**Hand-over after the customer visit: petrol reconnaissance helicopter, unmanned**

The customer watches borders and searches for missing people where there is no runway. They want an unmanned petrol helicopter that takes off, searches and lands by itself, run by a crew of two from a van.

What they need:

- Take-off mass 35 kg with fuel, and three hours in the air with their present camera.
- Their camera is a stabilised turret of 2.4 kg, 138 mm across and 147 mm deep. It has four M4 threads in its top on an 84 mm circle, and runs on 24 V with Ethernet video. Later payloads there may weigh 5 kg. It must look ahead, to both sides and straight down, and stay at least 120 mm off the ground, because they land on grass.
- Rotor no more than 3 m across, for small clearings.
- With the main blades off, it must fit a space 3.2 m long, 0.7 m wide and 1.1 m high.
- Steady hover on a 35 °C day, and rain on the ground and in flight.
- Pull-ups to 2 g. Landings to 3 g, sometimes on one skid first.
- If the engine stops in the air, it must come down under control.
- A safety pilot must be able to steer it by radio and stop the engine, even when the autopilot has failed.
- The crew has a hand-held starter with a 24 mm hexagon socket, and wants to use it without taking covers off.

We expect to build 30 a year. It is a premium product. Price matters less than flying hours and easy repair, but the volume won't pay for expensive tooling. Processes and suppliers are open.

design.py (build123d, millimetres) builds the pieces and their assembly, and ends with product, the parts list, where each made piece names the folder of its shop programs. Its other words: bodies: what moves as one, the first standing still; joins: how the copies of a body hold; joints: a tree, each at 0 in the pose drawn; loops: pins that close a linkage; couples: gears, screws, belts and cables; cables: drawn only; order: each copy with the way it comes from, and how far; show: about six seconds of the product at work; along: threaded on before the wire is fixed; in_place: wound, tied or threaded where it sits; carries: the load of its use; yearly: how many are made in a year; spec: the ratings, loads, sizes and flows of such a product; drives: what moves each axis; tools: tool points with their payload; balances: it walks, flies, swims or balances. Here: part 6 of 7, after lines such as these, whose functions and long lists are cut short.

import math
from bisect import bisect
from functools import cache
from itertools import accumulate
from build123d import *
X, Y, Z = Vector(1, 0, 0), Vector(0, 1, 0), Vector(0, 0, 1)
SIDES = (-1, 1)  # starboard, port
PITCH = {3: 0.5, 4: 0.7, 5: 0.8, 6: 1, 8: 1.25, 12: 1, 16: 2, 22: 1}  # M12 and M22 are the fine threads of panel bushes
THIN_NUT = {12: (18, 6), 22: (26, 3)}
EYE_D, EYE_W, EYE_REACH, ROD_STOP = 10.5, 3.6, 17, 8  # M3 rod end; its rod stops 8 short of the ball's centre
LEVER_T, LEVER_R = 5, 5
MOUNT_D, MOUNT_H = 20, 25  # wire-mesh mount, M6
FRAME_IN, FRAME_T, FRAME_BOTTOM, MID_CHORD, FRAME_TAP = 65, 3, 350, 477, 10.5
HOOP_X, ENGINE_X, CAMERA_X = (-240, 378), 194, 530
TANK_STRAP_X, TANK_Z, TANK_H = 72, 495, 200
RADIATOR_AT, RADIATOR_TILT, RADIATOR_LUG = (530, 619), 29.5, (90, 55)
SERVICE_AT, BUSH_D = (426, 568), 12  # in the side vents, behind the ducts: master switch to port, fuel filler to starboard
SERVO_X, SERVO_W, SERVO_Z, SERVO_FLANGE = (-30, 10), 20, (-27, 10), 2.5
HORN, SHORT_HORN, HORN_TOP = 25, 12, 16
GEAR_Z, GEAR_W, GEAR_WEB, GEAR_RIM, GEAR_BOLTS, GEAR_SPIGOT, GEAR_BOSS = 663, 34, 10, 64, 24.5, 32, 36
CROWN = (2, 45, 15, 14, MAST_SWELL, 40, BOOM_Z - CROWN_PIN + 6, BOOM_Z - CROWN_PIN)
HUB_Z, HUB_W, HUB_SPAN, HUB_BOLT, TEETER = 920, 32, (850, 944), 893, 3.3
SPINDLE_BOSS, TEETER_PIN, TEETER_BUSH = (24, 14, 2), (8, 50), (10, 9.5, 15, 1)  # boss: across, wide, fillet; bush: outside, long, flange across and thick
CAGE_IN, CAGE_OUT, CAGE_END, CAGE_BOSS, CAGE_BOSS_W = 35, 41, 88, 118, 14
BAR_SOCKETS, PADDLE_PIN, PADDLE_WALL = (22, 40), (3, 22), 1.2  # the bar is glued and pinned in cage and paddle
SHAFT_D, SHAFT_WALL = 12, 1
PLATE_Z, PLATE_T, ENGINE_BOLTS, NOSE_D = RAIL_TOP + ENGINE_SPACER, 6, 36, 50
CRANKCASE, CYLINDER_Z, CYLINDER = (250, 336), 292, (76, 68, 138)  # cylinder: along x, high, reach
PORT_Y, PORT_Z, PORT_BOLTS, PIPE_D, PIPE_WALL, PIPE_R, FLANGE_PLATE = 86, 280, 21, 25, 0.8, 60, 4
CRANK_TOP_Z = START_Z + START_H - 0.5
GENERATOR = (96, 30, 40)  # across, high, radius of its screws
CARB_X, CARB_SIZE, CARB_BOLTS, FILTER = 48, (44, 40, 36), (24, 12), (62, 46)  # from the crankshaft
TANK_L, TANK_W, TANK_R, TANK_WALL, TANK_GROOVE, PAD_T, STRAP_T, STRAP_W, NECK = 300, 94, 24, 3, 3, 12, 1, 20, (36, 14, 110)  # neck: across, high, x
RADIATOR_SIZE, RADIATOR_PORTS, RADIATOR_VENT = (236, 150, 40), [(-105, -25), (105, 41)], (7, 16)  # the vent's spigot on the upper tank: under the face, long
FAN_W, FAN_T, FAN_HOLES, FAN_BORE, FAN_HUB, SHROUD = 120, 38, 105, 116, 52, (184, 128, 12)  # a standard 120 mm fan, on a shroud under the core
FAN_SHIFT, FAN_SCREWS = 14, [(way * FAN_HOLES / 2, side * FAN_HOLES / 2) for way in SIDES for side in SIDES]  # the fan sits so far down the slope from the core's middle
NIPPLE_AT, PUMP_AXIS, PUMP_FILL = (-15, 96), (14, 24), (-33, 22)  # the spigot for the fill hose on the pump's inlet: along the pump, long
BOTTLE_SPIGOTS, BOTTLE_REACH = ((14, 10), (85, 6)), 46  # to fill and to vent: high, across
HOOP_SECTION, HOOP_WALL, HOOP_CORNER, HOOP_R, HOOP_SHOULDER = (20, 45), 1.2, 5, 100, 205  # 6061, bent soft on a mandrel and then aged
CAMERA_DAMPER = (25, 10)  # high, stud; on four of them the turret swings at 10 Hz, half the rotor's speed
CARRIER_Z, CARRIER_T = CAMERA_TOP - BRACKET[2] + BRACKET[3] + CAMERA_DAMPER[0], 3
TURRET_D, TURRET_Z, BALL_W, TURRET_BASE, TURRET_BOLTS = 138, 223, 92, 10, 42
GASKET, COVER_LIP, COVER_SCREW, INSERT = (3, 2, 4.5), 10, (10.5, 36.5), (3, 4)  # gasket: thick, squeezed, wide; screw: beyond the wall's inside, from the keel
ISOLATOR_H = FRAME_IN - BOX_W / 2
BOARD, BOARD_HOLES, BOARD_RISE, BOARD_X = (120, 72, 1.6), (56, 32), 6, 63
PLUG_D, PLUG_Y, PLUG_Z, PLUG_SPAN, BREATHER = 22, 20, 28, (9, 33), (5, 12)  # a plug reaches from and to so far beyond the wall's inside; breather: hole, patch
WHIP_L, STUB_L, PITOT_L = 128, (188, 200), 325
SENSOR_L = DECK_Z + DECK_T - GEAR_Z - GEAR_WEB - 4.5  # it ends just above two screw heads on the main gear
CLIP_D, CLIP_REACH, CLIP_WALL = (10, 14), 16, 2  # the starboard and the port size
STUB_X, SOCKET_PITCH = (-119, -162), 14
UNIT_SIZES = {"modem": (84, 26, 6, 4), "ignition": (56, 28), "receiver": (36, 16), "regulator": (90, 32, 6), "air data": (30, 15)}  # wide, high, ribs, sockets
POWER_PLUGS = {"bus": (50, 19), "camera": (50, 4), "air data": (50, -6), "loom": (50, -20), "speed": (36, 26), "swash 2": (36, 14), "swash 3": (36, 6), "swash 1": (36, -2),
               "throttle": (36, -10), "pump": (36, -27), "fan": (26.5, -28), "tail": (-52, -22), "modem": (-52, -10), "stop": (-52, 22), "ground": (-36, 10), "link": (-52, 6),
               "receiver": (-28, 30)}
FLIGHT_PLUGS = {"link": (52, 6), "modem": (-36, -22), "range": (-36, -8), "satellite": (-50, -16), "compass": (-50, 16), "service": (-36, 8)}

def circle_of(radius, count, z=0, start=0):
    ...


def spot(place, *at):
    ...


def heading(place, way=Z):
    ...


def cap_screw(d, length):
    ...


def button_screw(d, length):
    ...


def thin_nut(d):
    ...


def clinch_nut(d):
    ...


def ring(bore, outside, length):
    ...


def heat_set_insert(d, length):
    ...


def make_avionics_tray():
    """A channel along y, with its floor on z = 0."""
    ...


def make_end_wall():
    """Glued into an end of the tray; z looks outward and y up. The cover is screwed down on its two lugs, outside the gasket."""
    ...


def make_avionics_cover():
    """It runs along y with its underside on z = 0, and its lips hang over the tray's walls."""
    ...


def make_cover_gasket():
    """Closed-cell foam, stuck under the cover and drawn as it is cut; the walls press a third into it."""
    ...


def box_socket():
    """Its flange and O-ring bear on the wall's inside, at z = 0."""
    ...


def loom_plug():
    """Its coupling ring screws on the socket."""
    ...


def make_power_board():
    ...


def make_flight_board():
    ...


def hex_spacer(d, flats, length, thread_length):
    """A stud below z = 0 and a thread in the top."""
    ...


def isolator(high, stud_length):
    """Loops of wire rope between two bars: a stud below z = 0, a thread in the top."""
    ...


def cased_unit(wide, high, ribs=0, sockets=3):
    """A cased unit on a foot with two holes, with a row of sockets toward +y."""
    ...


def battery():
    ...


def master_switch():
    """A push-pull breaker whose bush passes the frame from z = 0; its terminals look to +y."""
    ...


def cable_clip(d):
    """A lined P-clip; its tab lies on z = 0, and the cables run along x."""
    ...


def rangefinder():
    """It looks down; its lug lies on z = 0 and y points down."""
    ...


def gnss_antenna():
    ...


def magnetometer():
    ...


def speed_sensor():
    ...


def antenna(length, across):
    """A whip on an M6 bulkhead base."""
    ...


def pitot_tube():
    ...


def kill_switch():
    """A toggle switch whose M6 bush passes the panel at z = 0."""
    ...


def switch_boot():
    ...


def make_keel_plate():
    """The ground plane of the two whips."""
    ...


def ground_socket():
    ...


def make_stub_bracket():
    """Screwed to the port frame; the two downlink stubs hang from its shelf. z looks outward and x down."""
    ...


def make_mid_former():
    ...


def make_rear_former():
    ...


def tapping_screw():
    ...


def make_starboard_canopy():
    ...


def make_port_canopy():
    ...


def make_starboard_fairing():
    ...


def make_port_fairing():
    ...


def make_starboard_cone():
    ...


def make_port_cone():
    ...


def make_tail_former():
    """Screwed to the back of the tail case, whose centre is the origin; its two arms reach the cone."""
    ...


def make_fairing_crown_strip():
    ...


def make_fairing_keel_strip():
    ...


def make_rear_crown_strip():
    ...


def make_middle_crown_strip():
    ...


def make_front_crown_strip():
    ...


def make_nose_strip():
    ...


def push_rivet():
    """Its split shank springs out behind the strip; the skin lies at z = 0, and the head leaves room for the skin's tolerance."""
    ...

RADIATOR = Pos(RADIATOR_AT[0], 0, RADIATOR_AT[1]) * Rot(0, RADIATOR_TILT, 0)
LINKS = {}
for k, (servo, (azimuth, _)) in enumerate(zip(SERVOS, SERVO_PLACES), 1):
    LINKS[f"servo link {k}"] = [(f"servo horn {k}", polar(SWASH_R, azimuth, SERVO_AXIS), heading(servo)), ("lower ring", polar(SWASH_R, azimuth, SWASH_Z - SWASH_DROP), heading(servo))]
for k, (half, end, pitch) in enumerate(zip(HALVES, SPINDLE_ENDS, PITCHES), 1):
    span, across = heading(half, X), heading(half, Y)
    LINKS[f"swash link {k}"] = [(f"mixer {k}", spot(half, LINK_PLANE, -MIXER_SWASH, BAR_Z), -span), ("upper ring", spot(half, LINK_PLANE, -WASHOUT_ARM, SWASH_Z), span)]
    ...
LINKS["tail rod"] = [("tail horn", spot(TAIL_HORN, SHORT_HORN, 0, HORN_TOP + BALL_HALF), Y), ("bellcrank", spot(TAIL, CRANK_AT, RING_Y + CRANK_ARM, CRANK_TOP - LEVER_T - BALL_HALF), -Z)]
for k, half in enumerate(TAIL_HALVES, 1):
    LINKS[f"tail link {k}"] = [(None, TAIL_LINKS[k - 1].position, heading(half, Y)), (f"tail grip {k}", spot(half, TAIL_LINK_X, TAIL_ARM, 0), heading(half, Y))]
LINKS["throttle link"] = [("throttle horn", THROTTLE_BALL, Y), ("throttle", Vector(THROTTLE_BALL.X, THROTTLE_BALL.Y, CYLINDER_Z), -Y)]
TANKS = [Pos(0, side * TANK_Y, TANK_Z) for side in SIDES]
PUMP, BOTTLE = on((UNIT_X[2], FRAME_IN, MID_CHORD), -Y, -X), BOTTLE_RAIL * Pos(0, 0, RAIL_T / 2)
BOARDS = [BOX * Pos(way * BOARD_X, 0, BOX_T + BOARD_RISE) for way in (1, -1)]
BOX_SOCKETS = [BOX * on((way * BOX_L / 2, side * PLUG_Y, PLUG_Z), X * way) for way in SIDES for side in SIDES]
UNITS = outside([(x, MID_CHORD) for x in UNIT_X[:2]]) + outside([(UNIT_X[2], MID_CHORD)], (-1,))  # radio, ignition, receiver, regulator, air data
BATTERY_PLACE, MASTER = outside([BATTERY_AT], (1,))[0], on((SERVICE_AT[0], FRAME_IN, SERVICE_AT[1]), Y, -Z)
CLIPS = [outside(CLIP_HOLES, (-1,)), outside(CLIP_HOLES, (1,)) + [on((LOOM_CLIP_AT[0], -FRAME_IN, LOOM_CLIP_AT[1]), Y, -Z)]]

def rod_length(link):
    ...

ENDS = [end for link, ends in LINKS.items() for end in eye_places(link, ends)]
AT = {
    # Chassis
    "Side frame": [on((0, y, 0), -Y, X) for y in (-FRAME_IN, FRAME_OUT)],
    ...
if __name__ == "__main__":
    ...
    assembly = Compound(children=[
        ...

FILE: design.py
        *[at * button_screw(4, 10) for at in AT["Turret screw"]],  # Turret screw
        *[at * make_avionics_tray() for at in AT["Avionics tray"]],  # Avionics tray
        *[at * clinch_nut(3) for at in AT["Floor nut"]],  # Floor nut
        *[at * clinch_nut(4) for at in AT["Wall nut"]],  # Wall nut
        *[at * ring(0, BREATHER[1], 0.3) for at in AT["Breather"]],  # Breather
        *[at * make_end_wall() for at in AT["End wall"]],  # End wall
        *[at * heat_set_insert(*INSERT) for at in AT["Cover insert"]],  # Cover insert
        *[at * make_cover_gasket() for at in AT["Cover gasket"]],  # Cover gasket
        *[at * make_avionics_cover() for at in AT["Avionics cover"]],  # Avionics cover
        *[at * button_screw(3, 5) for at in AT["Cover screw"]],  # Cover screw
        *[at * box_socket() for at in AT["Box socket"]],  # Box socket
        *[at * thin_nut(PLUG_D) for at in AT["Socket nut"]],  # Socket nut
        *[at * loom_plug() for at in AT["Loom plug"]],  # Loom plug
        *[at * hex_spacer(3, 5, BOARD_RISE, 4) for at in AT["Board post"]],  # Board post
        *[at * make_power_board() for at in AT["Power board"]],  # Power board
        *[at * make_flight_board() for at in AT["Flight board"]],  # Flight board
        *[at * button_screw(3, 6) for at in AT["Board screw"]],  # Board screw
        *[at * isolator(ISOLATOR_H, 4) for at in AT["Isolator"]],  # Isolator
        *[at * button_screw(4, 8) for at in AT["Isolator screw"]],  # Isolator screw
        *[at * cased_unit(*UNIT_SIZES["modem"]) for at in AT["Radio modem"]],  # Radio modem
        *[at * cased_unit(*UNIT_SIZES["ignition"]) for at in AT["Ignition box"]],  # Ignition box
        *[at * cased_unit(*UNIT_SIZES["receiver"]) for at in AT["Receiver"]],  # Receiver
        *[at * cased_unit(*UNIT_SIZES["regulator"]) for at in AT["Regulator"]],  # Regulator
        *[at * cased_unit(*UNIT_SIZES["air data"]) for at in AT["Air data unit"]],  # Air data unit
        *[at * cap_screw(4, 8) for at in AT["Unit screw"]],  # Unit screw
        *[at * battery() for at in AT["Battery"]],  # Battery
        *[at * cap_screw(4, 8) for at in AT["Battery screw"]],  # Battery screw
        *[at * master_switch() for at in AT["Master switch"]],  # Master switch
        *[at * thin_nut(BUSH_D) for at in AT["Master nut"]],  # Master nut
        *[at * cable_clip(CLIP_D[0]) for at in AT["Small clip"]],  # Small clip
        *[at * cable_clip(CLIP_D[1]) for at in AT["Large clip"]],  # Large clip
        *[at * button_screw(4, 8) for at in AT["Clip screw"]],  # Clip screw
        *[at * rangefinder() for at in AT["Rangefinder"]],  # Rangefinder
        *[at * cap_screw(4, 8) for at in AT["Ranger screw"]],  # Ranger screw
        *[at * gnss_antenna() for at in AT["Satellite antenna"]],  # Satellite antenna
        *[at * speed_sensor() for at in AT["Speed sensor"]],  # Speed sensor
        *[at * make_keel_plate() for at in AT["Keel plate"]],  # Keel plate
        *[at * clinch_nut(6) for at in AT["Keel nut"]],  # Keel nut
        *[at * button_screw(6, 10) for at in AT["Keel screw"]],  # Keel screw
        *[at * ground_socket() for at in AT["Ground socket"]],  # Ground socket
        *[at * antenna(WHIP_L, 8) for at in AT["Whip antenna"]],  # Whip antenna
        *[at * make_stub_bracket() for at in AT["Stub bracket"]],  # Stub bracket
        *[at * clinch_nut(6) for at in AT["Stub nut"]],  # Stub nut
        *[at * cap_screw(4, 8) for at in AT["Stub screw"]],  # Stub screw
        *[at * antenna(STUB_L[0], 16) for at in AT["Video antenna"]],  # Video antenna
        *[at * antenna(STUB_L[1], 16) for at in AT["Data antenna"]],  # Data antenna
        *[at * pitot_tube() for at in AT["Pitot tube"]],  # Pitot tube
        *[at * make_mid_former() for at in AT["Mid former"]],  # Mid former
        *[at * make_rear_former() for at in AT["Rear former"]],  # Rear former
        *[at * make_tail_former() for at in AT["Tail former"]],  # Tail former
        *[at * button_screw(3, 8) for at in AT["Tail former screw"]],  # Tail former screw
        *[at * magnetometer() for at in AT["Magnetometer"]],  # Magnetometer
        *[at * make_starboard_canopy() for at in AT["Starboard canopy"]],  # Starboard canopy
        *[at * make_port_canopy() for at in AT["Port canopy"]],  # Port canopy
        *[at * make_starboard_fairing() for at in AT["Starboard fairing"]],  # Starboard fairing
        *[at * make_port_fairing() for at in AT["Port fairing"]],  # Port fairing
        *[at * make_starboard_cone() for at in AT["Starboard cone"]],  # Starboard cone
        *[at * make_port_cone() for at in AT["Port cone"]],  # Port cone
        *[at * make_fairing_crown_strip() for at in AT["Fairing crown strip"]],  # Fairing crown strip
        *[at * make_fairing_keel_strip() for at in AT["Fairing keel strip"]],  # Fairing keel strip
        *[at * make_rear_crown_strip() for at in AT["Rear crown strip"]],  # Rear crown strip
        *[at * make_middle_crown_strip() for at in AT["Middle crown strip"]],  # Middle crown strip
        *[at * make_front_crown_strip() for at in AT["Front crown strip"]],  # Front crown strip
        *[at * make_nose_strip() for at in AT["Nose strip"]],  # Nose strip
        *[at * push_rivet() for at in AT["Seam rivet"]],  # Seam rivet
        *[at * hex_spacer(4, 7, 50, 6) for at in AT["Short post"]],  # Short post
        *[at * hex_spacer(4, 7, 60, 6) for at in AT["Middle post"]],  # Middle post
        *[at * hex_spacer(4, 7, 80, 6) for at in AT["Long post"]],  # Long post
        *[at * hex_spacer(4, 7, 100, 6) for at in AT["Flank post"]],  # Flank post
        *[at * button_screw(4, 10) for at in AT["Shell screw"]],  # Shell screw
        *[at * tapping_screw() for at in AT["Former screw"]],  # Former screw
        *[at * kill_switch() for at in AT["Kill switch"]],  # Kill switch
        *[at * switch_boot() for at in AT["Switch boot"]],  # Switch boot
    ])


def every(*names):
    return [f"{name}-{k + 1}" for name in names for k in range(len(AT[name]))]


def some(name, *numbers):
    return [f"{name}-{k}" for k in numbers]


def made(folder, material, finish, **more):
    return {"folder": folder, "material": material, "finish": finish, **more}


def bought(name, finish=None, material=None, grams=None, **more):
    return {"bought": name, **{word: value for word, value in (("finish", finish), ("material", material), ("grams", grams)) if value}, **more}


def thread(male, d, start, way, length):
    return {"male": male, "d": d, "pitch": PITCH[d], "from": tuple(Vector(start)), "to": tuple(Vector(start) + way * length)}


def spacer_threads(d, length, stud_length):
    return [thread(True, d, (0, 0, 0), -Z, stud_length), thread(False, d, (0, 0, length), -Z, min(length - 1, 10))]


def pivot_screw(length):
    return bought(f"shoulder screw 4 x {length}, M3 x 5", DARK, "steel", 1.6, threads=[thread(True, 3, (0, 0, 0), -Z, 5)])


def coiled_pin(d, length):
    return bought(f"coiled spring pin ISO 8748 {d} x {length}", DARK, "steel", round(0.005 * d * d * length, 1))


def shanked_bolt(d, length):
    """Its plain shank carries the shear."""
    return bought(f"socket cap bolt M{d} x {length}, class 12.9, with a long shank", DARK, "steel", round(0.008 * d * d * length, 1), threads=[thread(True, d, (0, 0, -length), Z, 2 * d + 1)])


def joined(how, first, second):
    """Joins the copies of two lists in pairs; a short second list is shared out evenly."""
    return [[copy, second[k * len(second) // len(first)], how] for k, copy in enumerate(first)]


def put(copies, way=None, travel=50):
    return {"put": [copies] if isinstance(copies, str) else copies, **({"from": tuple(way), "travel": travel} if way else {})}


def axial(name, *numbers, sense=1, travel=50, along_with=None):
    """Steps that bring copies in along their own z axes, those of one direction together."""
    ways = {}
    for k in numbers or range(1, len(AT[name]) + 1):
        way = tuple(round(v * sense, 6) + 0.0 for v in heading(AT[name][k - 1]))
        ways.setdefault(way, []).extend([f"{name}-{k}"] + [f"{along_with}-{k}"] * bool(along_with))
    return [put(copies, way, travel) for way, copies in ways.items()]


def bearing(name, number=1, sense=1, travel=50):
    return axial(f"{name} outer", number, sense=sense, travel=travel, along_with=f"{name} inner")[0]


def group(name, *steps):
    return {"group": name, "steps": list(steps)}


def screwed_on(copy, first, count):
    """Steps that bring a cross member to the starboard frame and fix it there at once."""
    return [put(copy, Y, 140), *axial("Frame screw", *range(first, first + count))]


def paired(first):
    """Steps that press two flanged bearings into a lever."""
    return [bearing("Pivot bearing", k, -1) for k in (first, first + 1)]


def shimmed(k, gear, way):
    """Steps that slide a carrier between two packs of shims onto a stub, and pin its bevel gear."""
    return [put(f"Bevel shim-{k + 2}", way, 70), group(f"carrier {k}", put(f"Bearing carrier-{k}"), bearing("Carrier bearing", 2 * k - 1, -1), bearing("Carrier bearing", 2 * k, -1)),
            put(f"@carrier {k}", way, 70), put(f"Bevel shim-{k}", way), put(gear, way), *axial("Bevel pin", k)]


def hinge(name, base, moves, at, axis, limits=None, **more):
    return {"name": name, "type": "hinge", "on": base, "moves": moves, "at": tuple(Vector(at)), "axis": tuple(axis), **({"range": limits} if limits else {}), **more}


def slide(name, base, moves, at, axis, limits=None, **more):
    return {**hinge(name, base, moves, at, axis, limits, **more), "type": "slide"}


BLACK, DARK, SILVER, STEEL, GREY = "black anodised", "blackened steel", "aluminium", "steel", "#9296ab paint"
AL, AL7, AL5, CRMO, INOX, POM = "aluminium 6061-T6", "aluminium 7075-T6", "aluminium 5052-H32", "alloy steel 42CrMo4", "stainless steel 304", "acetal (POM)"

SWASH_SERVO, ROD_END = "brushless servo 40 x 20, 24 V, 2.8 A at stall, 4.9 N m, steel gears", "rod end M3"
HORN_THREADS = [thread(False, 3, (x, 0, HORN_TOP), -Z, LEVER_T) for x in (SHORT_HORN, HORN)]


def ends_of(link):
    return [k for k, end in enumerate(ENDS, 1) if end[0] == link]


def with_links(bodies):
    """Adds each rod end to its link, and its ball and screw to the body that carries them."""
    for k, (link, carrier, _, _) in enumerate(ENDS, 1):
        bodies[link].append(f"Rod end-{k}")
        bodies[carrier] += [f"Rod end ball-{k}", f"Ball screw-{k}"]
    return bodies


def link_joint(link):
    (carrier, at, _), (_, far, _) = LINKS[link]
    return {"name": link, "type": "ball", "on": carrier, "moves": link, "at": tuple(at), "axis": tuple((far - at).normalized())}


def link_loop(link):
    carrier, at, way = LINKS[link][1]
    return {"between": [link, carrier], "type": "ball", "at": tuple(at), "axis": tuple(way)}


def end_on(k):
    return put([f"Rod end-{k}", f"Rod end ball-{k}"], -heading(AT["Rod end"][k - 1], X))


def link_group(link, rod):
    return group(link, put(rod), *map(end_on, ends_of(link)))


def pinned(link, end):
    return axial("Ball screw", ends_of(link)[end])[0]


def hung(link, rod):
    """Steps that make up a link and screw its first end to its lever."""
    return [link_group(link, rod), put(f"@{link}", LINKS[link][0][2]), pinned(link, 0)]


def radius_link(link, block, stud_copy, bush):
    return group(link, put(block), *axial("Link bush", bush), put(stud_copy, -heading(AT["Rod end"][ends_of(link)[0] - 1], X)), end_on(ends_of(link)[0]))

FAST_SERVO = "brushless servo 40 x 20, 24 V, 1.5 A at stall, 2 N m, 60 degrees in 0.06 s"

TWO_STROKE, ALTERNATOR = "two-stroke petrol motor, opposed twin of 116 cm3, water-cooled, 6.5 kW at 7200 rpm", "permanent-magnet generator 24 V 400 W"
DIAPHRAGM, TINTED = "diaphragm carburettor, 20 mm throttle valve", "#46403c stainless steel"  # bare, dark from the heat

ENGINE_THREADS = [*(thread(False, 6, at, -Z, 11) for at in circle_of(ENGINE_BOLTS, 4, PLATE_Z, 45)), *(thread(False, 5, at, Z, 11) for at in circle_of(GENERATOR[2], 4, CRANKCASE[0], 45)),
                  *(thread(False, 5, (-CYLINDER[0] / 2, side * PORT_Y + way * PORT_BOLTS, PORT_Z), X, 10) for side in SIDES for way in SIDES),
                  *(thread(False, 5, (CARB_X, side * CARB_BOLTS[0], CYLINDER_Z + side * CARB_BOLTS[1]), -X, 10) for side in SIDES)]
BUSH_THREAD = [thread(True, BUSH_D, (0, 0, 0), Z, 11)]
RADIATOR_THREADS = [thread(False, 4, (way * RADIATOR_LUG[0], side * FRAME_IN, -RADIATOR_LUG[1]), Y * -side, 10.5) for way in SIDES for side in SIDES]
RADIATOR_THREADS += [thread(False, 4, (FAN_SHIFT + x, y, -RADIATOR_SIZE[2] - SHROUD[2]), Z, 8) for x, y in FAN_SCREWS]
BLOWER = "axial fan 120 x 38 with a brushless motor, 24 V 120 W, 11000 rpm, 570 m3/h, 1100 Pa, IP68"

GIMBAL = "two-axis stabilised camera gimbal, day and thermal, 24 V 25 W, brushless motors and slip ring, H.264 video over Ethernet"

def wire_rope(high, stud_length, rate):
    return bought(f"wire-rope isolator, {high:g} high, M4, {rate} N/mm", STEEL, "stainless steel", 16, threads=[thread(True, 4, (0, 0, 0), -Z, stud_length), thread(False, 4, (0, 0, high), -Z, 7)])

def bulkhead(length):
    return [thread(True, 6, (0, 0, 0), -Z, length)]

def shell_post(length):
    return bought(f"hex spacer M4 x {length}, male and female", SILVER, "aluminium", round(length * 0.11, 1), threads=spacer_threads(4, length, 6))

def cable(d, *corners, finish="black rubber"):
    """Straight runs between the corners, joined by bends of three and a half diameters' radius."""
    corners = [Vector(corner) for corner in corners]
    ways = [(b - a).normalized() for a, b in zip(corners, corners[1:])]
    through = [(corners[0], ways[0])]
    for corner, before, after in zip(corners[1:], ways, ways[1:]):
        leg = 3.5 * d * math.tan(math.radians(before.get_angle(after)) / 2) + 0.5
        through += [(corner - before * leg, before), (corner + after * leg, after)]
    return {"d": d, "finish": finish, "through": [["frame", tuple(at), tuple(way)] for at, way in through + [(corners[-1], ways[-1])]]}


def plug(board, name):
    return spot(BOARDS[board], *(POWER_PLUGS, FLIGHT_PLUGS)[board][name], BOARD[2] + 4)


def contact(lead, out):
    """A point in line with a lead's contacts, so far beyond the inside of the box's wall."""
    at, y, z, _ = LEADS[lead]
    return spot(BOX_SOCKETS[at], 0, 0, out) + Vector(0, y, z)


def leaving(board, name, straight=0):
    """From the back of a loom plug, and on straight."""
    return [contact((board, name), PLUG_SPAN[1] + out) for out in sorted({0, straight})]


def socket(unit, k, drop=0):
    wide, high = UNIT_SIZES[unit][:2]
    return spot(UNITS[list(UNIT_SIZES).index(unit)], k * SOCKET_PITCH, wide / 2 + 8 + drop, high / 2 + 1)


def into(unit, k, drop):
    return socket(unit, k, drop), socket(unit, k)


def servo_lead(servo, free):
    return [spot(servo, SERVO_X[1] + x, 0, SERVO_Z[0] + 4) for x in (free, 0)]


def tank_pipe(tank, k, rise):
    return [spot(TANKS[tank], Vector(NECK[2], 0, TANK_H / 2 + NECK[1]) + circle_of(8, 3, 15 + z)[k]) for z in (0, rise)]


def nipple(side, rise):
    return [(ENGINE_X + NIPPLE_AT[0], side * NIPPLE_AT[1], CYLINDER_Z + CYLINDER[1] / 2 + 18 + z) for z in (rise, 0)]


def plug_cap(side):
    return [(ENGINE_X + 24 + x, side * (CYLINDER[2] + 20), CYLINDER_Z) for x in (50, 0)]


def radiator_port(k, free):
    return [spot(RADIATOR, *RADIATOR_PORTS[k], -RADIATOR_SIZE[2] - 20 - z) for z in (0, free)]


def bottle_spigot(k, free):
    return [spot(BOTTLE, BOTTLE_REACH + x, 0, BOTTLE_SPIGOTS[k][0]) for x in (0, free)]


def clipped(side, rise, out=0):
    """Along a frame's lower edge, through its three clips."""
    first, last = (spot(clip, 0, -CLIP_REACH - rise, CLIP_D[side > 0] / 2 + CLIP_WALL + out) for clip in CLIPS[side > 0][:3:2])
    return first, last + X * 25


def turning_in(x, y, *clip):
    """Down from the avionics box, out through a window of the frame and forward through the clips."""
    first, last = clipped(*clip)
    return (x, y, first.Z), (x, first.Y, first.Z), last


def terminal(way, drop):
    return [spot(MASTER, way * 9, 16 + z, -32) for z in (drop, 0)]


def flying(rotor, swash, tail, throttle, pan, tilt, teeter=-TEETER):
    servos = {f"swash servo {k}": angle for k, angle in enumerate(swash, 1)}
    move = {"rotor": rotor, **servos, "teeter": teeter, "seesaw": 0, "tail servo": tail, "throttle servo": throttle, "fan": 5 * rotor, "camera pan": pan, "camera tilt": tilt}
    return {"move": move, "seconds": 1.2, "steady": True}


LOOM = spot(CLIPS[1][3], 0, -CLIP_REACH, CLIP_D[1] / 2 + CLIP_WALL)
VENT_X = HOOP_X[1] - HOOP_SECTION[1] / 2 - 3
AFT_STARBOARD, AFT_PORT, FORE_STARBOARD, FORE_PORT = range(4)
# Each lead of the avionics box, by its board and its plug there: the box's socket, its contacts' y and z from that socket's middle, and how thick it is
LEADS = {(0, "bus"): (FORE_PORT, 5, -4, 7), (0, "camera"): (FORE_PORT, -3, -6, 6), (0, "pump"): (FORE_PORT, -8, 0, 4), (0, "fan"): (FORE_PORT, -3, 2, 4), (0, "swash 2"): (FORE_PORT, 1, 8, 3),
         (0, "speed"): (FORE_PORT, 7, 5, 3), (0, "loom"): (FORE_STARBOARD, 0, -3, 12), (0, "swash 1"): (FORE_STARBOARD, 7, 5, 3), (0, "swash 3"): (FORE_STARBOARD, 2.5, 8, 3),
         (0, "throttle"): (FORE_STARBOARD, -2.5, 8, 3), (0, "air data"): (FORE_STARBOARD, -7, 5, 3), (0, "tail"): (AFT_STARBOARD, -6, 5, 3), (0, "modem"): (AFT_STARBOARD, 0, 0, 4),
         (1, "modem"): (AFT_STARBOARD, -4, -5, 5), (1, "range"): (AFT_STARBOARD, 5, -4, 3), (1, "satellite"): (AFT_STARBOARD, 3, 6, 3), (0, "stop"): (AFT_PORT, -6, 5, 3),
         (0, "ground"): (AFT_PORT, 1, -1, 5), (1, "compass"): (AFT_PORT, 2, 7, 3), (0, "receiver"): (AFT_PORT, 6, -5, 4), (1, "service"): (AFT_PORT, -5, -5, 3)}
STRIP_COPIES = every("Fairing crown strip", "Fairing keel strip", "Rear crown strip", "Middle crown strip", "Front crown strip", "Nose strip")
HOSE, FUEL, SIGNAL, LIVE = "black rubber", "#d8c23a plastic", "#3c3c40 plastic", "#a8231c plastic"


product = {
    "name": "Unmanned reconnaissance helicopter",
    "yearly": 30,
    "balances": True,
    # Every screw in a metal thread without a lock nut takes medium threadlocker, which no join names
    "pieces": {
        # Chassis
        "Side frame": made("side_frame", AL, BLACK),
        "Starboard nut": bought("CLINCH M4"),
        "Port nut": bought("CLINCH M4"),
        "Lower block": made("lower_block", AL, BLACK),
        "Upper block": made("upper_block", AL, BLACK),
        "Cross rail": made("cross_rail", AL, BLACK),
        "Hoop rail": made("hoop_rail", AL, BLACK),
        "Boom saddle": made("boom_saddle", AL, BLACK),
        "Frame dowel": bought("ISO2338 4x10"),
        "Frame screw": bought("ISO7380 M4x12"),
        "Mast brace": made("mast_brace", AL, BLACK),
        "Sloping brace": made("sloping_brace", AL5, BLACK),
        "Floor brace": made("floor_brace", AL, BLACK),
        "Brace screw": bought("ISO7380 M4x10"),
        "Floor screw": bought("ISO7380 M6x10"),
        # Reduction and mast
        "Mast bearing outer": bought("BEARING 6004"),
        "Mast bearing inner": bought("BEARING 6004"),
        "Upper mast bearing outer": bought("ball bearing 6905-2RS, 25 x 42 x 9", STEEL, "steel", 28),
        "Upper mast bearing inner": bought("ball bearing 6905-2RS, 25 x 42 x 9", STEEL, "steel", 14),
        "Mast thrust outer": bought("thrust ball bearing 51104", STEEL, "steel", 26),
        "Mast thrust inner": bought("thrust ball bearing 51104", STEEL, "steel", 14),
        "Mast": made("mast", CRMO, STEEL),
        "Mast washer": bought("ISO7089 M16"),
        "Mast bolt": bought("ISO4762 M16x20"),
        "Mast collar": made("mast_collar", AL7, SILVER),
        "Collar screw": bought("ISO4026 M5x6"),
        "Gear hub": made("gear_hub", AL7, SILVER),
        "Main gear": made("main_gear", POM, "white plastic"),
        "Gear sleeve": bought("steel compression limiter 5.3 x 8 x 10", STEEL, "steel", 2.2),
        "Gear washer": bought("ISO7089 M5"),
        "Gear screw": bought("ISO4762 M5x20"),
        "Speed target": bought("TAPPING 3.9x13"),
        "Gear pin": coiled_pin(6, GEAR_BOSS),
        "Crown wheel": bought("cast polyamide bevel gear for dry running, module 2, 45 teeth, 3:1", "#2f55a4 plastic", "PA6", 85),
        "Crown pin": coiled_pin(5, CROWN[5]),
        "Layshaft bearing outer": bought("BEARING 6003"),
        "Layshaft bearing inner": bought("BEARING 6003"),
        "Layshaft": made("layshaft", CRMO, STEEL),
        "Freewheel key": bought("parallel key DIN 6885 low form, 5 x 4 x 20", STEEL, "steel", 3),
        "Pinion key": bought("parallel key DIN 6885 A, 5 x 5 x 16", STEEL, "steel", 3),
        "Pinion": made("pinion", CRMO, DARK),
        "Layshaft spacer": made("layshaft_spacer", AL7, SILVER),
        "Freewheel inner": bought("sprag freewheel bearing CSK17P, 17 x 40 x 12, 30 N m", STEEL, "steel", 24),
        "Freewheel outer": bought("sprag freewheel bearing CSK17P, 17 x 40 x 12, 30 N m", STEEL, "steel", 46),
        "Large pulley": made("large_pulley", AL7, SILVER),
        "Layshaft washer": bought("washer ISO 7093 M8", STEEL, "steel", 6),
        "Layshaft screw": bought("ISO4762 M8x16"),
        # Servos and swashplate
        "Servo deck": made("servo_deck", AL, BLACK),
        "Deck nut": bought("CLINCH M4"),
        "Swash sleeve": made("swash_sleeve", AL7, BLACK),
        "Sleeve screw": bought("ISO4762 M4x16"),
        "Swash guide": made("swash_guide", POM, "black plastic"),
        "Guide screw": bought("ISO4762 M3x12"),
        "Swash servo": bought(SWASH_SERVO, "black plastic", "aluminium", 78),
        "Swash horn": bought(SWASH_SERVO, "red anodised", "aluminium", 6, threads=HORN_THREADS),
        "Servo post": made("servo_post", AL, SILVER),
        "Servo screw": bought("ISO4762 M3x8"),
        "Post screw": bought("ISO7380 M4x30"),
        "Swash ball": bought("spherical plain bearing 25 x 42 x 20, polymer", "#c9c4b4 plastic", "PA6", 11),
        "Swash socket": bought("spherical plain bearing 25 x 42 x 20, polymer", "black plastic", "PA6", 10),
        "Lower ring": made("lower_ring", AL7, BLACK),
        "Guide pin": bought("ISO2338 4x40"),
        "Guide ball": bought("link ball 8 x 5 with a 4 mm bore", "brass", "brass", 1.2),
        "Swash bearing inner": bought("ball bearing 6810-2RS, 50 x 65 x 7", STEEL, "steel", 18),
        "Swash bearing outer": bought("ball bearing 6810-2RS, 50 x 65 x 7", STEEL, "steel", 34),
        "Upper ring": made("upper_ring", AL7, BLACK),
        "Swash clip": bought("single-turn spiral retaining ring for a 50 mm shaft", STEEL, "spring steel", 3, flexible=True),
        "Keeper washer": bought("washer ISO 7093 M3", STEEL, "steel", 0.4),
        "Keeper screw": bought("ISO7380 M3x6"),
        # Washout and stabiliser
        "Washout slider": made("washout_slider", AL7, BLACK),
        "Mast bush": bought("self-lubricating polymer bush 20 x 22 x 14", "#d8c23a plastic", "PA6", 1.3),
        "Pin bush": bought("self-lubricating polymer bush 3 x 4.5 x 6", "#d8c23a plastic", "PA6", 0.1),
        "Washout arm": made("washout_arm", AL7, SILVER),
        "Washout pivot": bought("ISO4762 M4x16"),
        "Pivot bearing outer": bought("flanged ball bearing F684-2RS", STEEL, "steel", 0.8),
        "Pivot bearing inner": bought("flanged ball bearing F684-2RS", STEEL, "steel", 0.3),
        "Pivot shim": bought("bearing spacer 4 x 6 x 1", STEEL, "steel", 0.1),
        "Radius link": made("radius_link", AL7, BLACK),
        "Link bush": bought("self-lubricating polymer bush 4 x 5.5 x 6", "#d8c23a plastic", "PA6", 0.1),
        "Radius pivot": pivot_screw(6),
        "Radius stud": bought("ROD M3x16"),
        "Seesaw": made("seesaw", AL7, BLACK),
        "Seesaw pivot": bought("ISO4762 M4x10"),
        "Mixing lever": made("mixing_lever", AL7, SILVER),
        "Mixer pivot": bought("ISO4762 M4x16"),
        "Bar cage": made("bar_cage", AL7, BLACK),
        "Cage pin": made("cage_pin", CRMO, DARK),
        "Stabiliser bar": made("stabiliser_bar", AL7, BLACK),
        "Bar pin": coiled_pin(3, CAGE_BOSS_W),
        "Paddle": made("paddle", "ASA", "white plastic"),
        "Paddle pin": coiled_pin(*PADDLE_PIN),
        # Rotor head
        "Rotor hub": made("rotor_hub", AL7, BLACK),
        "Hub bolt": shanked_bolt(5, 40),
        "Hub nut": bought("ISO7040 M5"),
        "Washout pin": bought("ISO2338 3x36"),
        "Teeter pin": bought("shoulder screw ISO 7379 8 x 50, M6", DARK, "steel", 27, threads=[thread(True, 6, (0, 0, -TEETER_PIN[1]), -Z, 11)]),
        "Teeter bush": bought("flanged steel bush with a PTFE lining, 8 x 10 x 9.5", STEEL, "steel", 2.5),
        "Teeter washer": bought("ISO7089 M6"),
        "Teeter nut": bought("ISO7040 M6"),
        "Damper": bought("rotor head damper 17 x 30 x 8.5, 80 Shore", "black rubber", "rubber NBR", 5),
        "Head button": made("head_button", AL, SILVER),
        "Button screw": bought("ISO4762 M5x12"),
        "Spindle": made("spindle", CRMO, STEEL),
        "Spindle spacer": made("spindle_spacer", INOX, STEEL),
        "Grip bearing inner": bought("BEARING 6903"),
        "Grip bearing outer": bought("BEARING 6903"),
        "Grip thrust outer": bought("thrust ball bearing 51103", STEEL, "steel", 15),
        "Grip thrust inner": bought("thrust ball bearing 51103", STEEL, "steel", 9),
        "Spindle washer": made("spindle_washer", CRMO, DARK),
        "Spindle screw": bought("ISO4762 M8x20"),
        "Blade grip": made("blade_grip", AL7, BLACK),
        "Grip spacer": made("grip_spacer", AL, SILVER),
        "Pitch arm": made("pitch_arm", AL7, BLACK),
        "Arm screw": bought("ISO7380 M3x12"),
        "Main blade": bought("carbon rotor blade 1220 mm, root 12.5 with a 6 mm hole, to 1300 rpm", "white paint", "carbon fibre", 420),
        "Blade bush": made("blade_bush", CRMO, DARK),
        "Blade bolt": shanked_bolt(6, 55),
        "Blade nut": bought("ISO7040 M6"),
        # Links
        "Rod end": bought(ROD_END, "black plastic", "PA6", 1, threads=[thread(False, 3, (EYE_REACH, 0, 0), -X, EYE_REACH - ROD_STOP)]),
        "Rod end ball": bought(ROD_END, STEEL, "steel", 1.2),
        "Ball screw": bought("ISO7380 M3x14"),
        "Servo rod": bought(f"ROD M3x{rod_length('servo link 1')}"),
        "Swash rod": bought(f"ROD M3x{rod_length('swash link 1')}"),
        "Pitch rod": bought(f"ROD M3x{rod_length('pitch link 1')}"),
        "Cage rod": bought(f"ROD M3x{rod_length('cage link 1')}"),
        # Boom and tail drive
        "Boom tube": made("boom_tube", AL, BLACK),
        "Boom cap": made("boom_cap", AL, BLACK),
        "Clamp screw": bought("ISO4762 M5x30"),
        "Boom screw": bought("ISO4762 M4x16"),
        "Bearing carrier": made("bearing_carrier", AL, SILVER),
        "Carrier bearing outer": bought("flanged ball bearing F698-2RS", STEEL, "steel", 5.5),
        "Carrier bearing inner": bought("flanged ball bearing F698-2RS", STEEL, "steel", 2.5),
        "Stub shaft": made("stub_shaft", CRMO, STEEL),
        "Drive tube": made("drive_tube", AL, SILVER),
        "Drive coupling": made("drive_coupling", CRMO, DARK),
        "Coupling pin": coiled_pin(3, 16),
        "Tube pin": coiled_pin(3, SHAFT_D),
        "Shaft support": made("shaft_support", POM, "black plastic"),
        "Support ring": bought("ORING 34x2"),
        "Support bearing outer": bought("BEARING 6802"),
        "Support bearing inner": bought("BEARING 6802"),
        "Shaft sleeve": made("shaft_sleeve", AL7, SILVER),
        "Crown pinion": bought("steel bevel gear, module 2, 15 teeth, 3:1", STEEL, "steel", 65),
        "Tail wheel": bought("hardened bevel gear, module 1, 30 teeth, 1.5:1", STEEL, "steel", 30),
        "Bevel shim": bought("pack of five shims DIN 988 8 x 14 x 0.1", STEEL, "steel", 0.4),
        "Bevel pin": coiled_pin(3, 16),
        "Tail case": made("tail_case", AL, BLACK),
        "Case screw": bought("ISO7380 M4x12"),
        "Case cap": made("case_cap", AL, BLACK),
        "Cap screw": bought("ISO7380 M3x8"),
        "Tail bearing outer": bought("BEARING 698"),
        "Tail bearing inner": bought("BEARING 698"),
        "Tail shaft": made("tail_shaft", CRMO, STEEL),
        "Tail pinion": bought("hardened bevel gear, module 1, 20 teeth, 1.5:1", STEEL, "steel", 12),
        "Pinion pin": coiled_pin(2.5, 14),
        "Tail spacer": made("tail_spacer", AL7, SILVER),
        # Tail rotor and its pitch control
        "Tail hub": made("tail_hub", CRMO, DARK),
        "Tail hub pin": coiled_pin(3, 16),
        "Tail grip bearing inner": bought("BEARING 688"),
        "Tail grip bearing outer": bought("BEARING 688"),
        "Tail thrust outer": bought("thrust ball bearing F8-16M", STEEL, "steel", 2.4),
        "Tail thrust inner": bought("thrust ball bearing F8-16M", STEEL, "steel", 1.5),
        "Journal spacer": bought("hardened bearing spacer 8 x 11 x 1", STEEL, "steel", 0.4),
        "Journal washer": made("journal_washer", CRMO, DARK),
        "Journal screw": bought("ISO4762 M4x12"),
        "Tail grip": made("tail_grip", AL7, BLACK),
        "Tail blade": bought("carbon tail rotor blade 183 mm, root 5 with a 4 mm hole", "white paint", "carbon fibre", 24),
        "Tail blade bush": made("tail_blade_bush", AL7, SILVER),
        "Tail blade bolt": shanked_bolt(4, 30),
        "Tail blade nut": bought("ISO10511 M4"),
        "Pitch slider": made("pitch_slider", "phosphor bronze", "bronze"),
        "Pitch spider": made("pitch_spider", AL7, BLACK),
        "Slider bearing inner": bought("BEARING 6801"),
        "Slider bearing outer": bought("BEARING 6801"),
        "Slider ring": made("slider_ring", AL7, BLACK),
        "Slider clip": bought("circlip DIN 471 12 x 1", DARK, "spring steel", 0.5, flexible=True),
        "Ring washer": bought("washer ISO 7093 M3", STEEL, "steel", 0.4),
        "Ring screw": bought("ISO7380 M3x6"),
        "Ring pin": bought("ISO2338 3x18"),
        "Tail link": made("radius_link", AL7, BLACK),
        "Tail link pivot": pivot_screw(6),
        "Tail link stud": bought("ROD M3x16"),
        "Crank bracket": made("crank_bracket", AL7, SILVER),
        "Bracket screw": bought("ISO7380 M3x8"),
        "Bellcrank": made("bellcrank", AL7, SILVER),
        "Crank pivot": pivot_screw(5),
        "Pushrod": made("pushrod", AL, SILVER),
        "Pushrod stud": bought("ROD M3x16"),
        "Tail servo": bought(FAST_SERVO, "black plastic", "aluminium", 66),
        "Tail horn": bought(FAST_SERVO, "red anodised", "aluminium", 6, threads=HORN_THREADS),
        "Tail servo screw": bought("ISO4762 M3x6"),
        "Upper fin": made("upper_fin", "ASA", GREY),
        "Lower fin": made("lower_fin", "ASA", GREY),
        "Fin screw": bought("ISO7380 M3x8"),
        # Engine, clutch and belt
        "Engine": bought(TWO_STROKE, "dark grey paint", "aluminium", 2750, threads=ENGINE_THREADS),
        "Crankshaft": bought(TWO_STROKE, STEEL, "steel", 590, threads=[thread(False, 6, (0, 0, CRANK_TOP_Z), -Z, 16)]),
        "Generator": bought(ALTERNATOR, BLACK, "aluminium", 330),
        "Generator rotor": bought(ALTERNATOR, STEEL, "steel", 260),
        "Generator screw": bought("ISO4762 M5x16"),
        "Engine plate": made("engine_plate", AL, SILVER),
        "Engine screw": bought("ISO4762 M6x16"),
        "Engine spacer": bought("aluminium spacer 6.4 x 16 x 25", SILVER, "aluminium", 11),
        "Mount washer": bought("washer ISO 7093 M6", STEEL, "steel", 3),
        "Mount screw": bought("ISO4762 M6x40"),
        "Clutch key": bought("parallel key DIN 6885 A, 5 x 5 x 12", STEEL, "steel", 2),
        "Clutch": made("clutch", CRMO, DARK),
        "Clutch spacer": made("clutch_spacer", AL7, SILVER),
        "Bearing spacer": made("bearing_spacer", AL7, SILVER),
        "Bell bearing inner": bought("BEARING 6902"),
        "Start key": bought("parallel key DIN 6885 A, 5 x 5 x 16", STEEL, "steel", 3),
        "Start coupling": made("start_coupling", CRMO, DARK),
        "Crank washer": bought("washer ISO 7093 M6", STEEL, "steel", 3),
        "Crank screw": bought("ISO4762 M6x16"),
        "Bell bearing outer": bought("BEARING 6902"),
        "Clutch bell": made("clutch_bell", CRMO, DARK),
        "Clutch lining": made("clutch_lining", "phenolic laminate", "#6b4a2b plastic"),
        "Small pulley": made("small_pulley", AL7, SILVER),
        "Pulley flange": made("pulley_flange", INOX, STEEL),
        "Pulley screw": bought("ISO4762 M4x30"),
        "Belt": bought("toothed belt 435-5M-20, high-power grade with aramid cords", "black rubber", "rubber CR", 36),
        "Carburettor": bought(DIAPHRAGM, SILVER, "aluminium", 160),
        "Throttle lever": bought(DIAPHRAGM, "brass", "brass", 15, threads=[thread(False, 3, (HORN, 0, 0), -Z, LEVER_T)]),
        "Carburettor screw": bought("ISO4762 M5x14"),
        "Air filter": bought("air filter with a 28 mm rubber neck and its clip", "black rubber", "foam", 60),
        "Throttle servo": bought(FAST_SERVO, "black plastic", "aluminium", 66),
        "Throttle horn": bought(FAST_SERVO, "red anodised", "aluminium", 6, threads=HORN_THREADS),
        "Throttle servo screw": bought("ISO4762 M3x6"),
        "Throttle rod": bought(f"ROD M3x{rod_length('throttle link')}"),
        # Exhaust
        "Header": made("header", INOX, TINTED),
        "Exhaust flange": made("exhaust_flange", INOX, TINTED),
        "Exhaust screw": bought("ISO4762 M5x12"),
        "Silencer tube": made("silencer_tube", INOX, "stainless steel"),
        "Silencer front": made("silencer_front", INOX, "stainless steel"),
        "Silencer back": made("silencer_back", INOX, "stainless steel"),
        "Baffle": made("baffle", INOX, "stainless steel"),
        "Tailpipe": made("tailpipe", INOX, TINTED),
        "Hanger mount": bought("all-metal wire-mesh mount 20 x 25, M6 stud and thread", STEEL, "stainless steel", 30, threads=spacer_threads(6, MOUNT_H, 10)),
        "Hanger screw": bought("ISO4762 M6x10"),
        # Fuel and cooling
        "Tank": made("tank", "HDPE", "white plastic"),
        "Tank stopper": bought("expanding tank bung 25 mm with three pipes, a cap and a weighted felt pickup", "black rubber", "rubber NBR", 45),
        "Tank pad": made("tank_pad", "rubber NBR", "black rubber"),
        "Tank strap": made("tank_strap", AL5, SILVER),
        "Strap screw": bought("ISO7380 M4x8"),
        "Tank shelf": made("tank_shelf", AL5, SILVER),
        "Shelf screw": bought("ISO7380 M4x8"),
        "Tension washer": bought("washer ISO 7093 M4", STEEL, "steel", 0.8),
        "Tension screw": bought("ISO4762 M4x16"),
        "Tension nut": bought("ISO10511 M4"),
        "Fuel filler": bought("self-sealing fuel coupling for a 12 mm panel hole, with an elbow barb", "black plastic", "aluminium", 16, threads=BUSH_THREAD),
        "Filler nut": bought("ISO4035 M12x1", DARK),
        "Radiator": bought("aluminium radiator 236 x 150 x 40 with a vent spigot and a shroud for a 120 mm fan", "#8f8f94 paint", "aluminium", 830, threads=RADIATOR_THREADS),
        "Radiator screw": bought("ISO4762 M4x12"),
        "Fan": bought(BLOWER, "black plastic", "PA6", 290),
        "Fan wheel": bought(BLOWER, "black plastic", "PA6", 135),
        "Fan screw": bought("ISO4762 M4x45"),
        "Starboard duct": made("starboard_duct", "ASA", "black plastic"),
        "Port duct": made("port_duct", "ASA", "black plastic"),
        "Duct screw": bought("ISO7380 M4x8"),
        "Header bottle": bought("coolant header bottle 0.25 l with fill and vent spigots and a pressure cap", "white plastic", "PP", 190, threads=[thread(True, 6, (0, 0, 0), -Z, 10)]),
        "Coolant pump": bought("coolant pump 24 V 15 W, with a fill spigot on its inlet", "black plastic", "PA6", 210),
        "Pump screw": bought("ISO4762 M4x8"),
        # Landing gear
        "Hoop": made("hoop", AL, "#38323c paint"),
        "Crush sleeve": made("crush_sleeve", AL7, SILVER),
        "Hoop washer": bought("washer ISO 7093 M6", STEEL, "steel", 3),
        "Hoop bolt": bought("ISO4762 M6x30"),
        "Skid shoe": made("skid_shoe", POM, "black plastic"),
        "Shoe bolt": bought("ISO7380 M5x30"),
        "Shoe nut": bought("ISO7040 M5"),
        "Skid": made("skid", AL, "#38323c paint"),
        "Skid bolt": bought("ISO4762 M4x45"),
        "Skid nut": bought("ISO10511 M4"),
        "Skid knob": made("skid_knob", "HDPE", "black plastic"),
        # Camera
        "Camera plate": made("camera_plate", AL5, SILVER),
        "Camera spacer": bought("aluminium spacer 6.4 x 12 x 25", SILVER, "aluminium", 5),
        "Camera bolt": bought("ISO4762 M6x35"),
        "Camera bracket": made("camera_bracket", AL5, SILVER),
        "Bracket nut": bought("CLINCH M4"),
        "Camera screw": bought("ISO7380 M4x8"),
        "Camera damper": wire_rope(*CAMERA_DAMPER, 2.5),
        "Damper nut": bought("ISO10511 M4"),
        "Damper screw": bought("ISO7380 M4x8"),
        "Camera carrier": made("camera_carrier", AL, BLACK),
        "Turret base": bought(GIMBAL, "dark grey paint", "aluminium", 450, threads=[thread(False, 4, at, -Z, 8) for at in circle_of(TURRET_BOLTS, 4, CARRIER_Z - TURRET_Z)]),
        "Turret yoke": bought(GIMBAL, "#a8a4a6 paint", "aluminium", 650),
        "Turret ball": bought(GIMBAL, "#a8a4a6 paint", "aluminium", 1250),
        "Turret window": bought(GIMBAL, "black plastic", "glass", 20),
        "Turret screw": bought("ISO7380 M4x10"),
        # Avionics and supply
        "Avionics tray": made("avionics_tray", AL5, SILVER),
        "Floor nut": bought("CLINCH M3"),
        "Wall nut": bought("CLINCH M4"),
        "Breather": bought("self-adhesive ePTFE breather patch 12", "white plastic", "PET", 0.1),
        "End wall": made("end_wall", "ASA", "black plastic"),
        "Cover insert": bought("INSERT M3x4"),
        "Cover gasket": made("cover_gasket", "foam", "black rubber"),
        "Avionics cover": made("avionics_cover", AL5, SILVER),
        "Cover screw": bought("ISO7380 M3x5"),
        "Box socket": bought("sealed circular socket, M22 x 1, with power and signal contacts and an O-ring", "black plastic", "PA6", 12, threads=[thread(True, PLUG_D, (0, 0, 0), Z, PLUG_SPAN[0] + 9)]),
        "Socket nut": bought("panel nut M22 x 1", "black plastic", "PA6", 1, threads=[thread(False, PLUG_D, (0, 0, 0), Z, THIN_NUT[PLUG_D][1])]),
        "Loom plug": bought("sealed circular plug with an M22 x 1 coupling ring and a cable clamp", "black plastic", "PA6", 16, threads=[thread(False, PLUG_D, (0, 0, PLUG_SPAN[0]), Z, 9)]),
        "Board post": bought("hex spacer M3 x 6, male and female", "brass", "brass", 1, threads=spacer_threads(3, BOARD_RISE, 4)),
        "Power board": made("power_board", "FR4", "green plastic"),
        "Flight board": made("flight_board", "FR4", "green plastic"),
        "Board screw": bought("ISO7380 M3x6"),
        "Isolator": wire_rope(ISOLATOR_H, 4, 0.3),
        "Isolator screw": bought("ISO7380 M4x8"),
        "Radio modem": bought("data and video radio modem 24 V 20 W, with serial and Ethernet ports", BLACK, "aluminium", 280),
        "Ignition box": bought("twin electronic ignition 12 V 1 A", SILVER, "aluminium", 190),
        "Receiver": bought("safety pilot's receiver 5 V 0.1 A, with servo outputs and two on/off logic outputs", "black plastic", "ABS", 35),
        "Regulator": bought("rectifier, regulator and charger 24 V 400 W", BLACK, "aluminium", 340),
        "Air data unit": bought("airspeed sensor 5 V", "black plastic", "ABS", 25),
        "Unit screw": bought("ISO4762 M4x8"),
        "Battery": bought("lithium battery 6S 22.2 V 6 Ah, cased, with protection and thermistor", "#23406e plastic", "ABS", 950),
        "Battery screw": bought("ISO4762 M4x8"),
        "Master switch": bought("push-pull switch and circuit breaker 28 V 25 A with an M12 bush", "black plastic", "PA6", 70, threads=BUSH_THREAD),
        "Master nut": bought("ISO4035 M12x1", DARK),
        "Small clip": bought("rubber-lined P-clip 10", "black plastic", "aluminium", 2),
        "Large clip": bought("rubber-lined P-clip 14", "black plastic", "aluminium", 3),
        "Clip screw": bought("ISO7380 M4x8"),
        "Rangefinder": bought("laser rangefinder 5 V 0.2 A", "black plastic", "ABS", 40),
        "Ranger screw": bought("ISO4762 M4x8"),
        "Satellite antenna": bought("satellite receiver with antenna 5 V 0.1 A", "white plastic", "ABS", 70, threads=bulkhead(10)),
        "Speed sensor": bought("Hall gear-tooth sensor M8, 5 V", STEEL, "stainless steel", 14, threads=[thread(True, 8, (0, 0, 0), -Z, SENSOR_L)]),
        "Keel plate": made("keel_plate", AL5, BLACK),
        "Keel nut": bought("CLINCH M6"),
        "Keel screw": bought("ISO7380 M6x10"),
        "Ground socket": bought("capped service socket, one for data and one for ground power", "black plastic", "aluminium", 20, threads=bulkhead(8)),
        "Whip antenna": bought("whip antenna 900 MHz on a bulkhead base", "black rubber", "ABS", 22, threads=bulkhead(8)),
        "Stub bracket": made("stub_bracket", AL5, BLACK),
        "Stub nut": bought("CLINCH M6"),
        "Stub screw": bought("ISO4762 M4x8"),
        "Video antenna": bought("dipole antenna 2.3 GHz on a bulkhead base", "#3a2a22 plastic", "ABS", 40, threads=bulkhead(8)),
        "Data antenna": bought("dipole antenna 1.4 GHz on a bulkhead base", "#c8c4b8 plastic", "ABS", 42, threads=bulkhead(8)),
        "Pitot tube": bought("pitot tube 4 x 325", "grey paint", "aluminium", 22, threads=bulkhead(10)),
        "Mid former": made("mid_former", "ASA", "black plastic"),
        "Rear former": made("rear_former", "ASA", "black plastic"),
        "Tail former": made("tail_former", "ASA", "black plastic"),
        "Tail former screw": bought("ISO7380 M3x8"),
        "Magnetometer": bought("three-axis magnetometer 5 V", "black plastic", "ABS", 8),
        # Shell
        "Starboard canopy": made("starboard_canopy", "ABS", GREY),
        "Port canopy": made("port_canopy", "ABS", GREY),
        "Starboard fairing": made("starboard_fairing", "ABS", GREY),
        "Port fairing": made("port_fairing", "ABS", GREY),
        "Starboard cone": made("starboard_cone", "ABS", GREY),
        "Port cone": made("port_cone", "ABS", GREY),
        "Fairing crown strip": made("fairing_crown_strip", "ABS", "grey plastic", flexible=True),
        "Fairing keel strip": made("fairing_keel_strip", "ABS", "grey plastic", flexible=True),
        "Rear crown strip": made("rear_crown_strip", "ABS", "grey plastic", flexible=True),
        "Middle crown strip": made("middle_crown_strip", "ABS", "grey plastic", flexible=True),
        "Front crown strip": made("front_crown_strip", "ABS", "grey plastic", flexible=True),
        "Nose strip": made("nose_strip", "ABS", "grey plastic", flexible=True),
        "Seam rivet": bought("nylon push rivet 3 mm, removable", "#9296ab plastic", "PA6", 0.1),
        "Short post": shell_post(50),
        "Middle post": shell_post(60),
        "Long post": shell_post(80),
        "Flank post": shell_post(100),
        "Shell screw": bought("ISO7380 M4x10", "stainless steel"),
        "Former screw": bought("TAPPING 3.9x13"),
        "Kill switch": bought("toggle switch 24 V 5 A with an M6 bush", "black plastic", "PA6", 5, threads=[thread(True, 6, (0, 0, 0), Z, 7)]),
        "Switch boot": bought("sealing boot with an M6 nut", "black plastic", "brass", 3, threads=[thread(False, 6, (0, 0, 0), Z, 7)]),
    },
    "bodies": with_links({
        "frame": ["Lower block-1"],
        "rotor": [*every("Mast bearing inner", "Upper mast bearing inner"), *every("Mast thrust inner"), *every("Mast"), *every("Mast washer"), *every("Mast bolt"), *every("Mast collar"),
            *every("Collar screw"), *every("Gear hub"), *every("Main gear"), *every("Gear sleeve"), *every("Gear washer"), *every("Gear screw"), *every("Speed target"), *every("Gear pin"),
            *every("Crown wheel"), *every("Crown pin"), *every("Seesaw pivot"), *every("Rotor hub"), *every("Hub bolt"), *every("Hub nut"), *every("Washout pin"),
            *every("Teeter bush"), *every("Damper"), *every("Head button"), *every("Button screw"), *some("Pivot bearing inner", 9, 10), *some("Pivot shim", 5, 6)],
        "layshaft": [*every("Layshaft bearing inner"), *every("Layshaft"), *every("Freewheel key"), *every("Pinion key"), *every("Pinion"), *every("Layshaft spacer"),
            *every("Freewheel inner"), *every("Freewheel outer"), *every("Large pulley"), *every("Layshaft washer"), *every("Layshaft screw")],
        "servo horn 1": ["Swash horn-1"],
        "servo horn 2": ["Swash horn-2"],
        "servo horn 3": ["Swash horn-3"],
        "swash ball": [*every("Swash ball")],
        "lower ring": [*every("Swash socket"), *every("Lower ring"), *every("Guide pin"), *every("Swash bearing inner"), *every("Swash clip")],
        "guide ball": [*every("Guide ball")],
        "upper ring": [*every("Swash bearing outer"), *every("Upper ring"), *every("Keeper washer"), *every("Keeper screw")],
        "washout": [*every("Washout slider", "Mast bush", "Pin bush"), *every("Washout pivot"), *some("Pivot bearing inner", 1, 2, 3, 4), *some("Pivot shim", 1, 2)],
        "washout arm 1": ["Washout arm-1", "Radius pivot-1", *some("Pivot bearing outer", 1, 2)],
        "washout arm 2": ["Washout arm-2", "Radius pivot-2", *some("Pivot bearing outer", 3, 4)],
        "radius link 1": ["Radius link-1", "Radius stud-1", "Link bush-1"],
        "radius link 2": ["Radius link-2", "Radius stud-2", "Link bush-2"],
        "seesaw": [*every("Seesaw"), *every("Mixer pivot"), *some("Pivot bearing inner", 5, 6, 7, 8), *some("Pivot shim", 3, 4), *some("Pivot bearing outer", 9, 10, 11, 12)],
        "mixer 1": ["Mixing lever-1", *some("Pivot bearing outer", 5, 6)],
        "mixer 2": ["Mixing lever-2", *some("Pivot bearing outer", 7, 8)],
        "cage": [*every("Bar cage"), *every("Cage pin"), *every("Stabiliser bar"), *every("Bar pin"), *every("Paddle"), *every("Paddle pin"), *some("Pivot bearing inner", 11, 12),
            *some("Pivot shim", 7, 8)],
        "spindle": [*every("Spindle"), *every("Spindle spacer"), *every("Grip bearing inner"), *every("Grip thrust inner"), *every("Spindle washer"),
            *every("Spindle screw"), *every("Teeter pin"), *every("Teeter washer"), *every("Teeter nut")],
        "grip 1": ["Grip bearing outer-1", "Grip bearing outer-2", "Grip thrust outer-1", "Blade grip-1", "Grip spacer-1", "Pitch arm-1", "Arm screw-1", "Arm screw-2",
            "Arm screw-3", "Arm screw-4", "Main blade-1", "Blade bush-1", "Blade bush-2", "Blade bolt-1", "Blade nut-1"],
        "grip 2": ["Grip bearing outer-3", "Grip bearing outer-4", "Grip thrust outer-2", "Blade grip-2", "Grip spacer-2", "Pitch arm-2", "Arm screw-5", "Arm screw-6",
            "Arm screw-7", "Arm screw-8", "Main blade-2", "Blade bush-3", "Blade bush-4", "Blade bolt-2", "Blade nut-2"],
        "servo link 1": ["Servo rod-1"],
        "servo link 2": ["Servo rod-2"],
        "servo link 3": ["Servo rod-3"],
        "swash link 1": ["Swash rod-1"],
        "swash link 2": ["Swash rod-2"],
        "pitch link 1": ["Pitch rod-1"],
        "pitch link 2": ["Pitch rod-2"],
        "cage link 1": ["Cage rod-1"],
        "cage link 2": ["Cage rod-2"],
        "drive shaft": [*every("Carrier bearing inner"), *every("Stub shaft"), *every("Drive tube", "Drive coupling", "Coupling pin"), *every("Tube pin"), *every("Support bearing inner"),
            *every("Shaft sleeve"), *every("Crown pinion"), *every("Tail wheel"), *every("Bevel shim"), *every("Bevel pin")],
        "tail rotor": [*every("Tail bearing inner"), *every("Tail shaft"), *every("Tail pinion"), *every("Pinion pin"), *every("Tail spacer"), *every("Tail hub"),
            *every("Tail hub pin"), *every("Tail grip bearing inner"), *every("Tail thrust inner"), *every("Journal spacer"), *every("Journal washer"), *every("Journal screw")],
        "tail grip 1": ["Tail grip bearing outer-1", "Tail grip bearing outer-2", "Tail thrust outer-1", "Tail grip-1", "Tail blade-1", "Tail blade bolt-1",
            "Tail blade nut-1", *some("Tail blade bush", 1, 2)],
        "tail grip 2": ["Tail grip bearing outer-3", "Tail grip bearing outer-4", "Tail thrust outer-2", "Tail grip-2", "Tail blade-2", "Tail blade bolt-2",
            "Tail blade nut-2", *some("Tail blade bush", 3, 4)],
        "tail slider": [*every("Pitch slider"), *every("Pitch spider"), *every("Slider bearing inner"), *every("Slider clip"), *every("Tail link pivot")],
        "slider ring": [*every("Slider bearing outer"), *every("Slider ring"), *every("Ring pin"), *every("Ring washer"), *every("Ring screw")],
        "tail link 1": ["Tail link-1", "Tail link stud-1", "Link bush-3"],
        "tail link 2": ["Tail link-2", "Tail link stud-2", "Link bush-4"],
        "bellcrank": [*every("Bellcrank")],
        "tail rod": [*every("Pushrod"), *every("Pushrod stud")],
        "tail horn": [*every("Tail horn")],
        "crank": [*every("Crankshaft"), *every("Generator rotor"), *every("Clutch key"), *every("Clutch"), *every("Clutch spacer"), *every("Bearing spacer"),
            *every("Bell bearing inner"), *every("Start key"), *every("Start coupling"), *every("Crank washer"), *every("Crank screw")],
        "bell": [*every("Bell bearing outer"), *every("Clutch bell"), *every("Clutch lining"), *every("Small pulley"), *every("Pulley flange"), *every("Pulley screw")],
        "throttle": [*every("Throttle lever")],
        "throttle horn": [*every("Throttle horn")],
        "throttle link": [*every("Throttle rod")],
        "fan": [*every("Fan wheel")],
        "yoke": [*every("Turret yoke")],
        "camera": [*every("Turret ball"), *every("Turret window")],
    }),
    "joins": [
        *joined("press", every("Starboard nut"), ["Side frame-1"]), *joined("press", every("Port nut"), ["Side frame-2"]),
        *joined("press", every("Frame dowel"), 2 * ["Lower block-1", "Lower block-1", "Upper block-1", "Upper block-1", *every("Boom saddle")]),
        *joined("press", every("Mast bearing outer", "Upper mast bearing outer"), every("Lower block", "Upper block")), *joined("press", every("Layshaft bearing outer"), every("Lower block", "Upper block")),
        *joined("press", every("Mast bearing inner", "Upper mast bearing inner", "Mast thrust inner", "Gear pin", "Crown pin"), ["Mast-1"]), *joined("press", every("Layshaft bearing inner"), ["Layshaft-1"]),
        *joined("press", every("Freewheel outer"), ["Large pulley-1"]), *joined("press", every("Gear sleeve"), ["Main gear-1"]),
        *joined("press", every("Deck nut"), ["Servo deck-1"]), ["Swash clip-1", "Lower ring-1", "snap"],
        # The dampers are drawn as squeezed
        ["Swash socket-1", "Lower ring-1", "press"], ["Swash bearing inner-1", "Lower ring-1", "press"], ["Guide pin-1", "Lower ring-1", "press"], ["Swash bearing outer-1", "Upper ring-1", "press"],
        *joined("press", every("Washout pin", "Teeter bush", "Damper"), ["Rotor hub-1"]), ["Teeter pin-1", "Spindle-1", "press"], *joined("press", every("Cage pin", "Bar pin"), ["Bar cage-1"]),
        *joined("press", every("Pivot bearing outer"), [*every("Washout arm", "Mixing lever"), "Seesaw-1", "Seesaw-1"]),
        *joined("press", every("Mast bush", "Pin bush"), ["Washout slider-1"]),
        *joined("press", every("Link bush"), every("Radius link", "Tail link")), *joined("press", every("Paddle pin"), every("Stabiliser bar")),
        *joined("glue", every("Stabiliser bar"), ["Bar cage-1"]), *joined("glue", every("Paddle"), every("Stabiliser bar")),
        *joined("press", every("Grip bearing outer"), every("Blade grip")), *joined("press", every("Grip bearing inner", "Grip thrust inner"), ["Spindle-1"]),
        *joined("clamp", every("Boom cap", "Boom saddle"), ["Boom tube-1"]), *joined("press", every("Carrier bearing outer"), every("Bearing carrier")),
        *joined("press", every("Carrier bearing inner"), every("Stub shaft")), *joined("press", every("Bevel pin"), every("Stub shaft")),
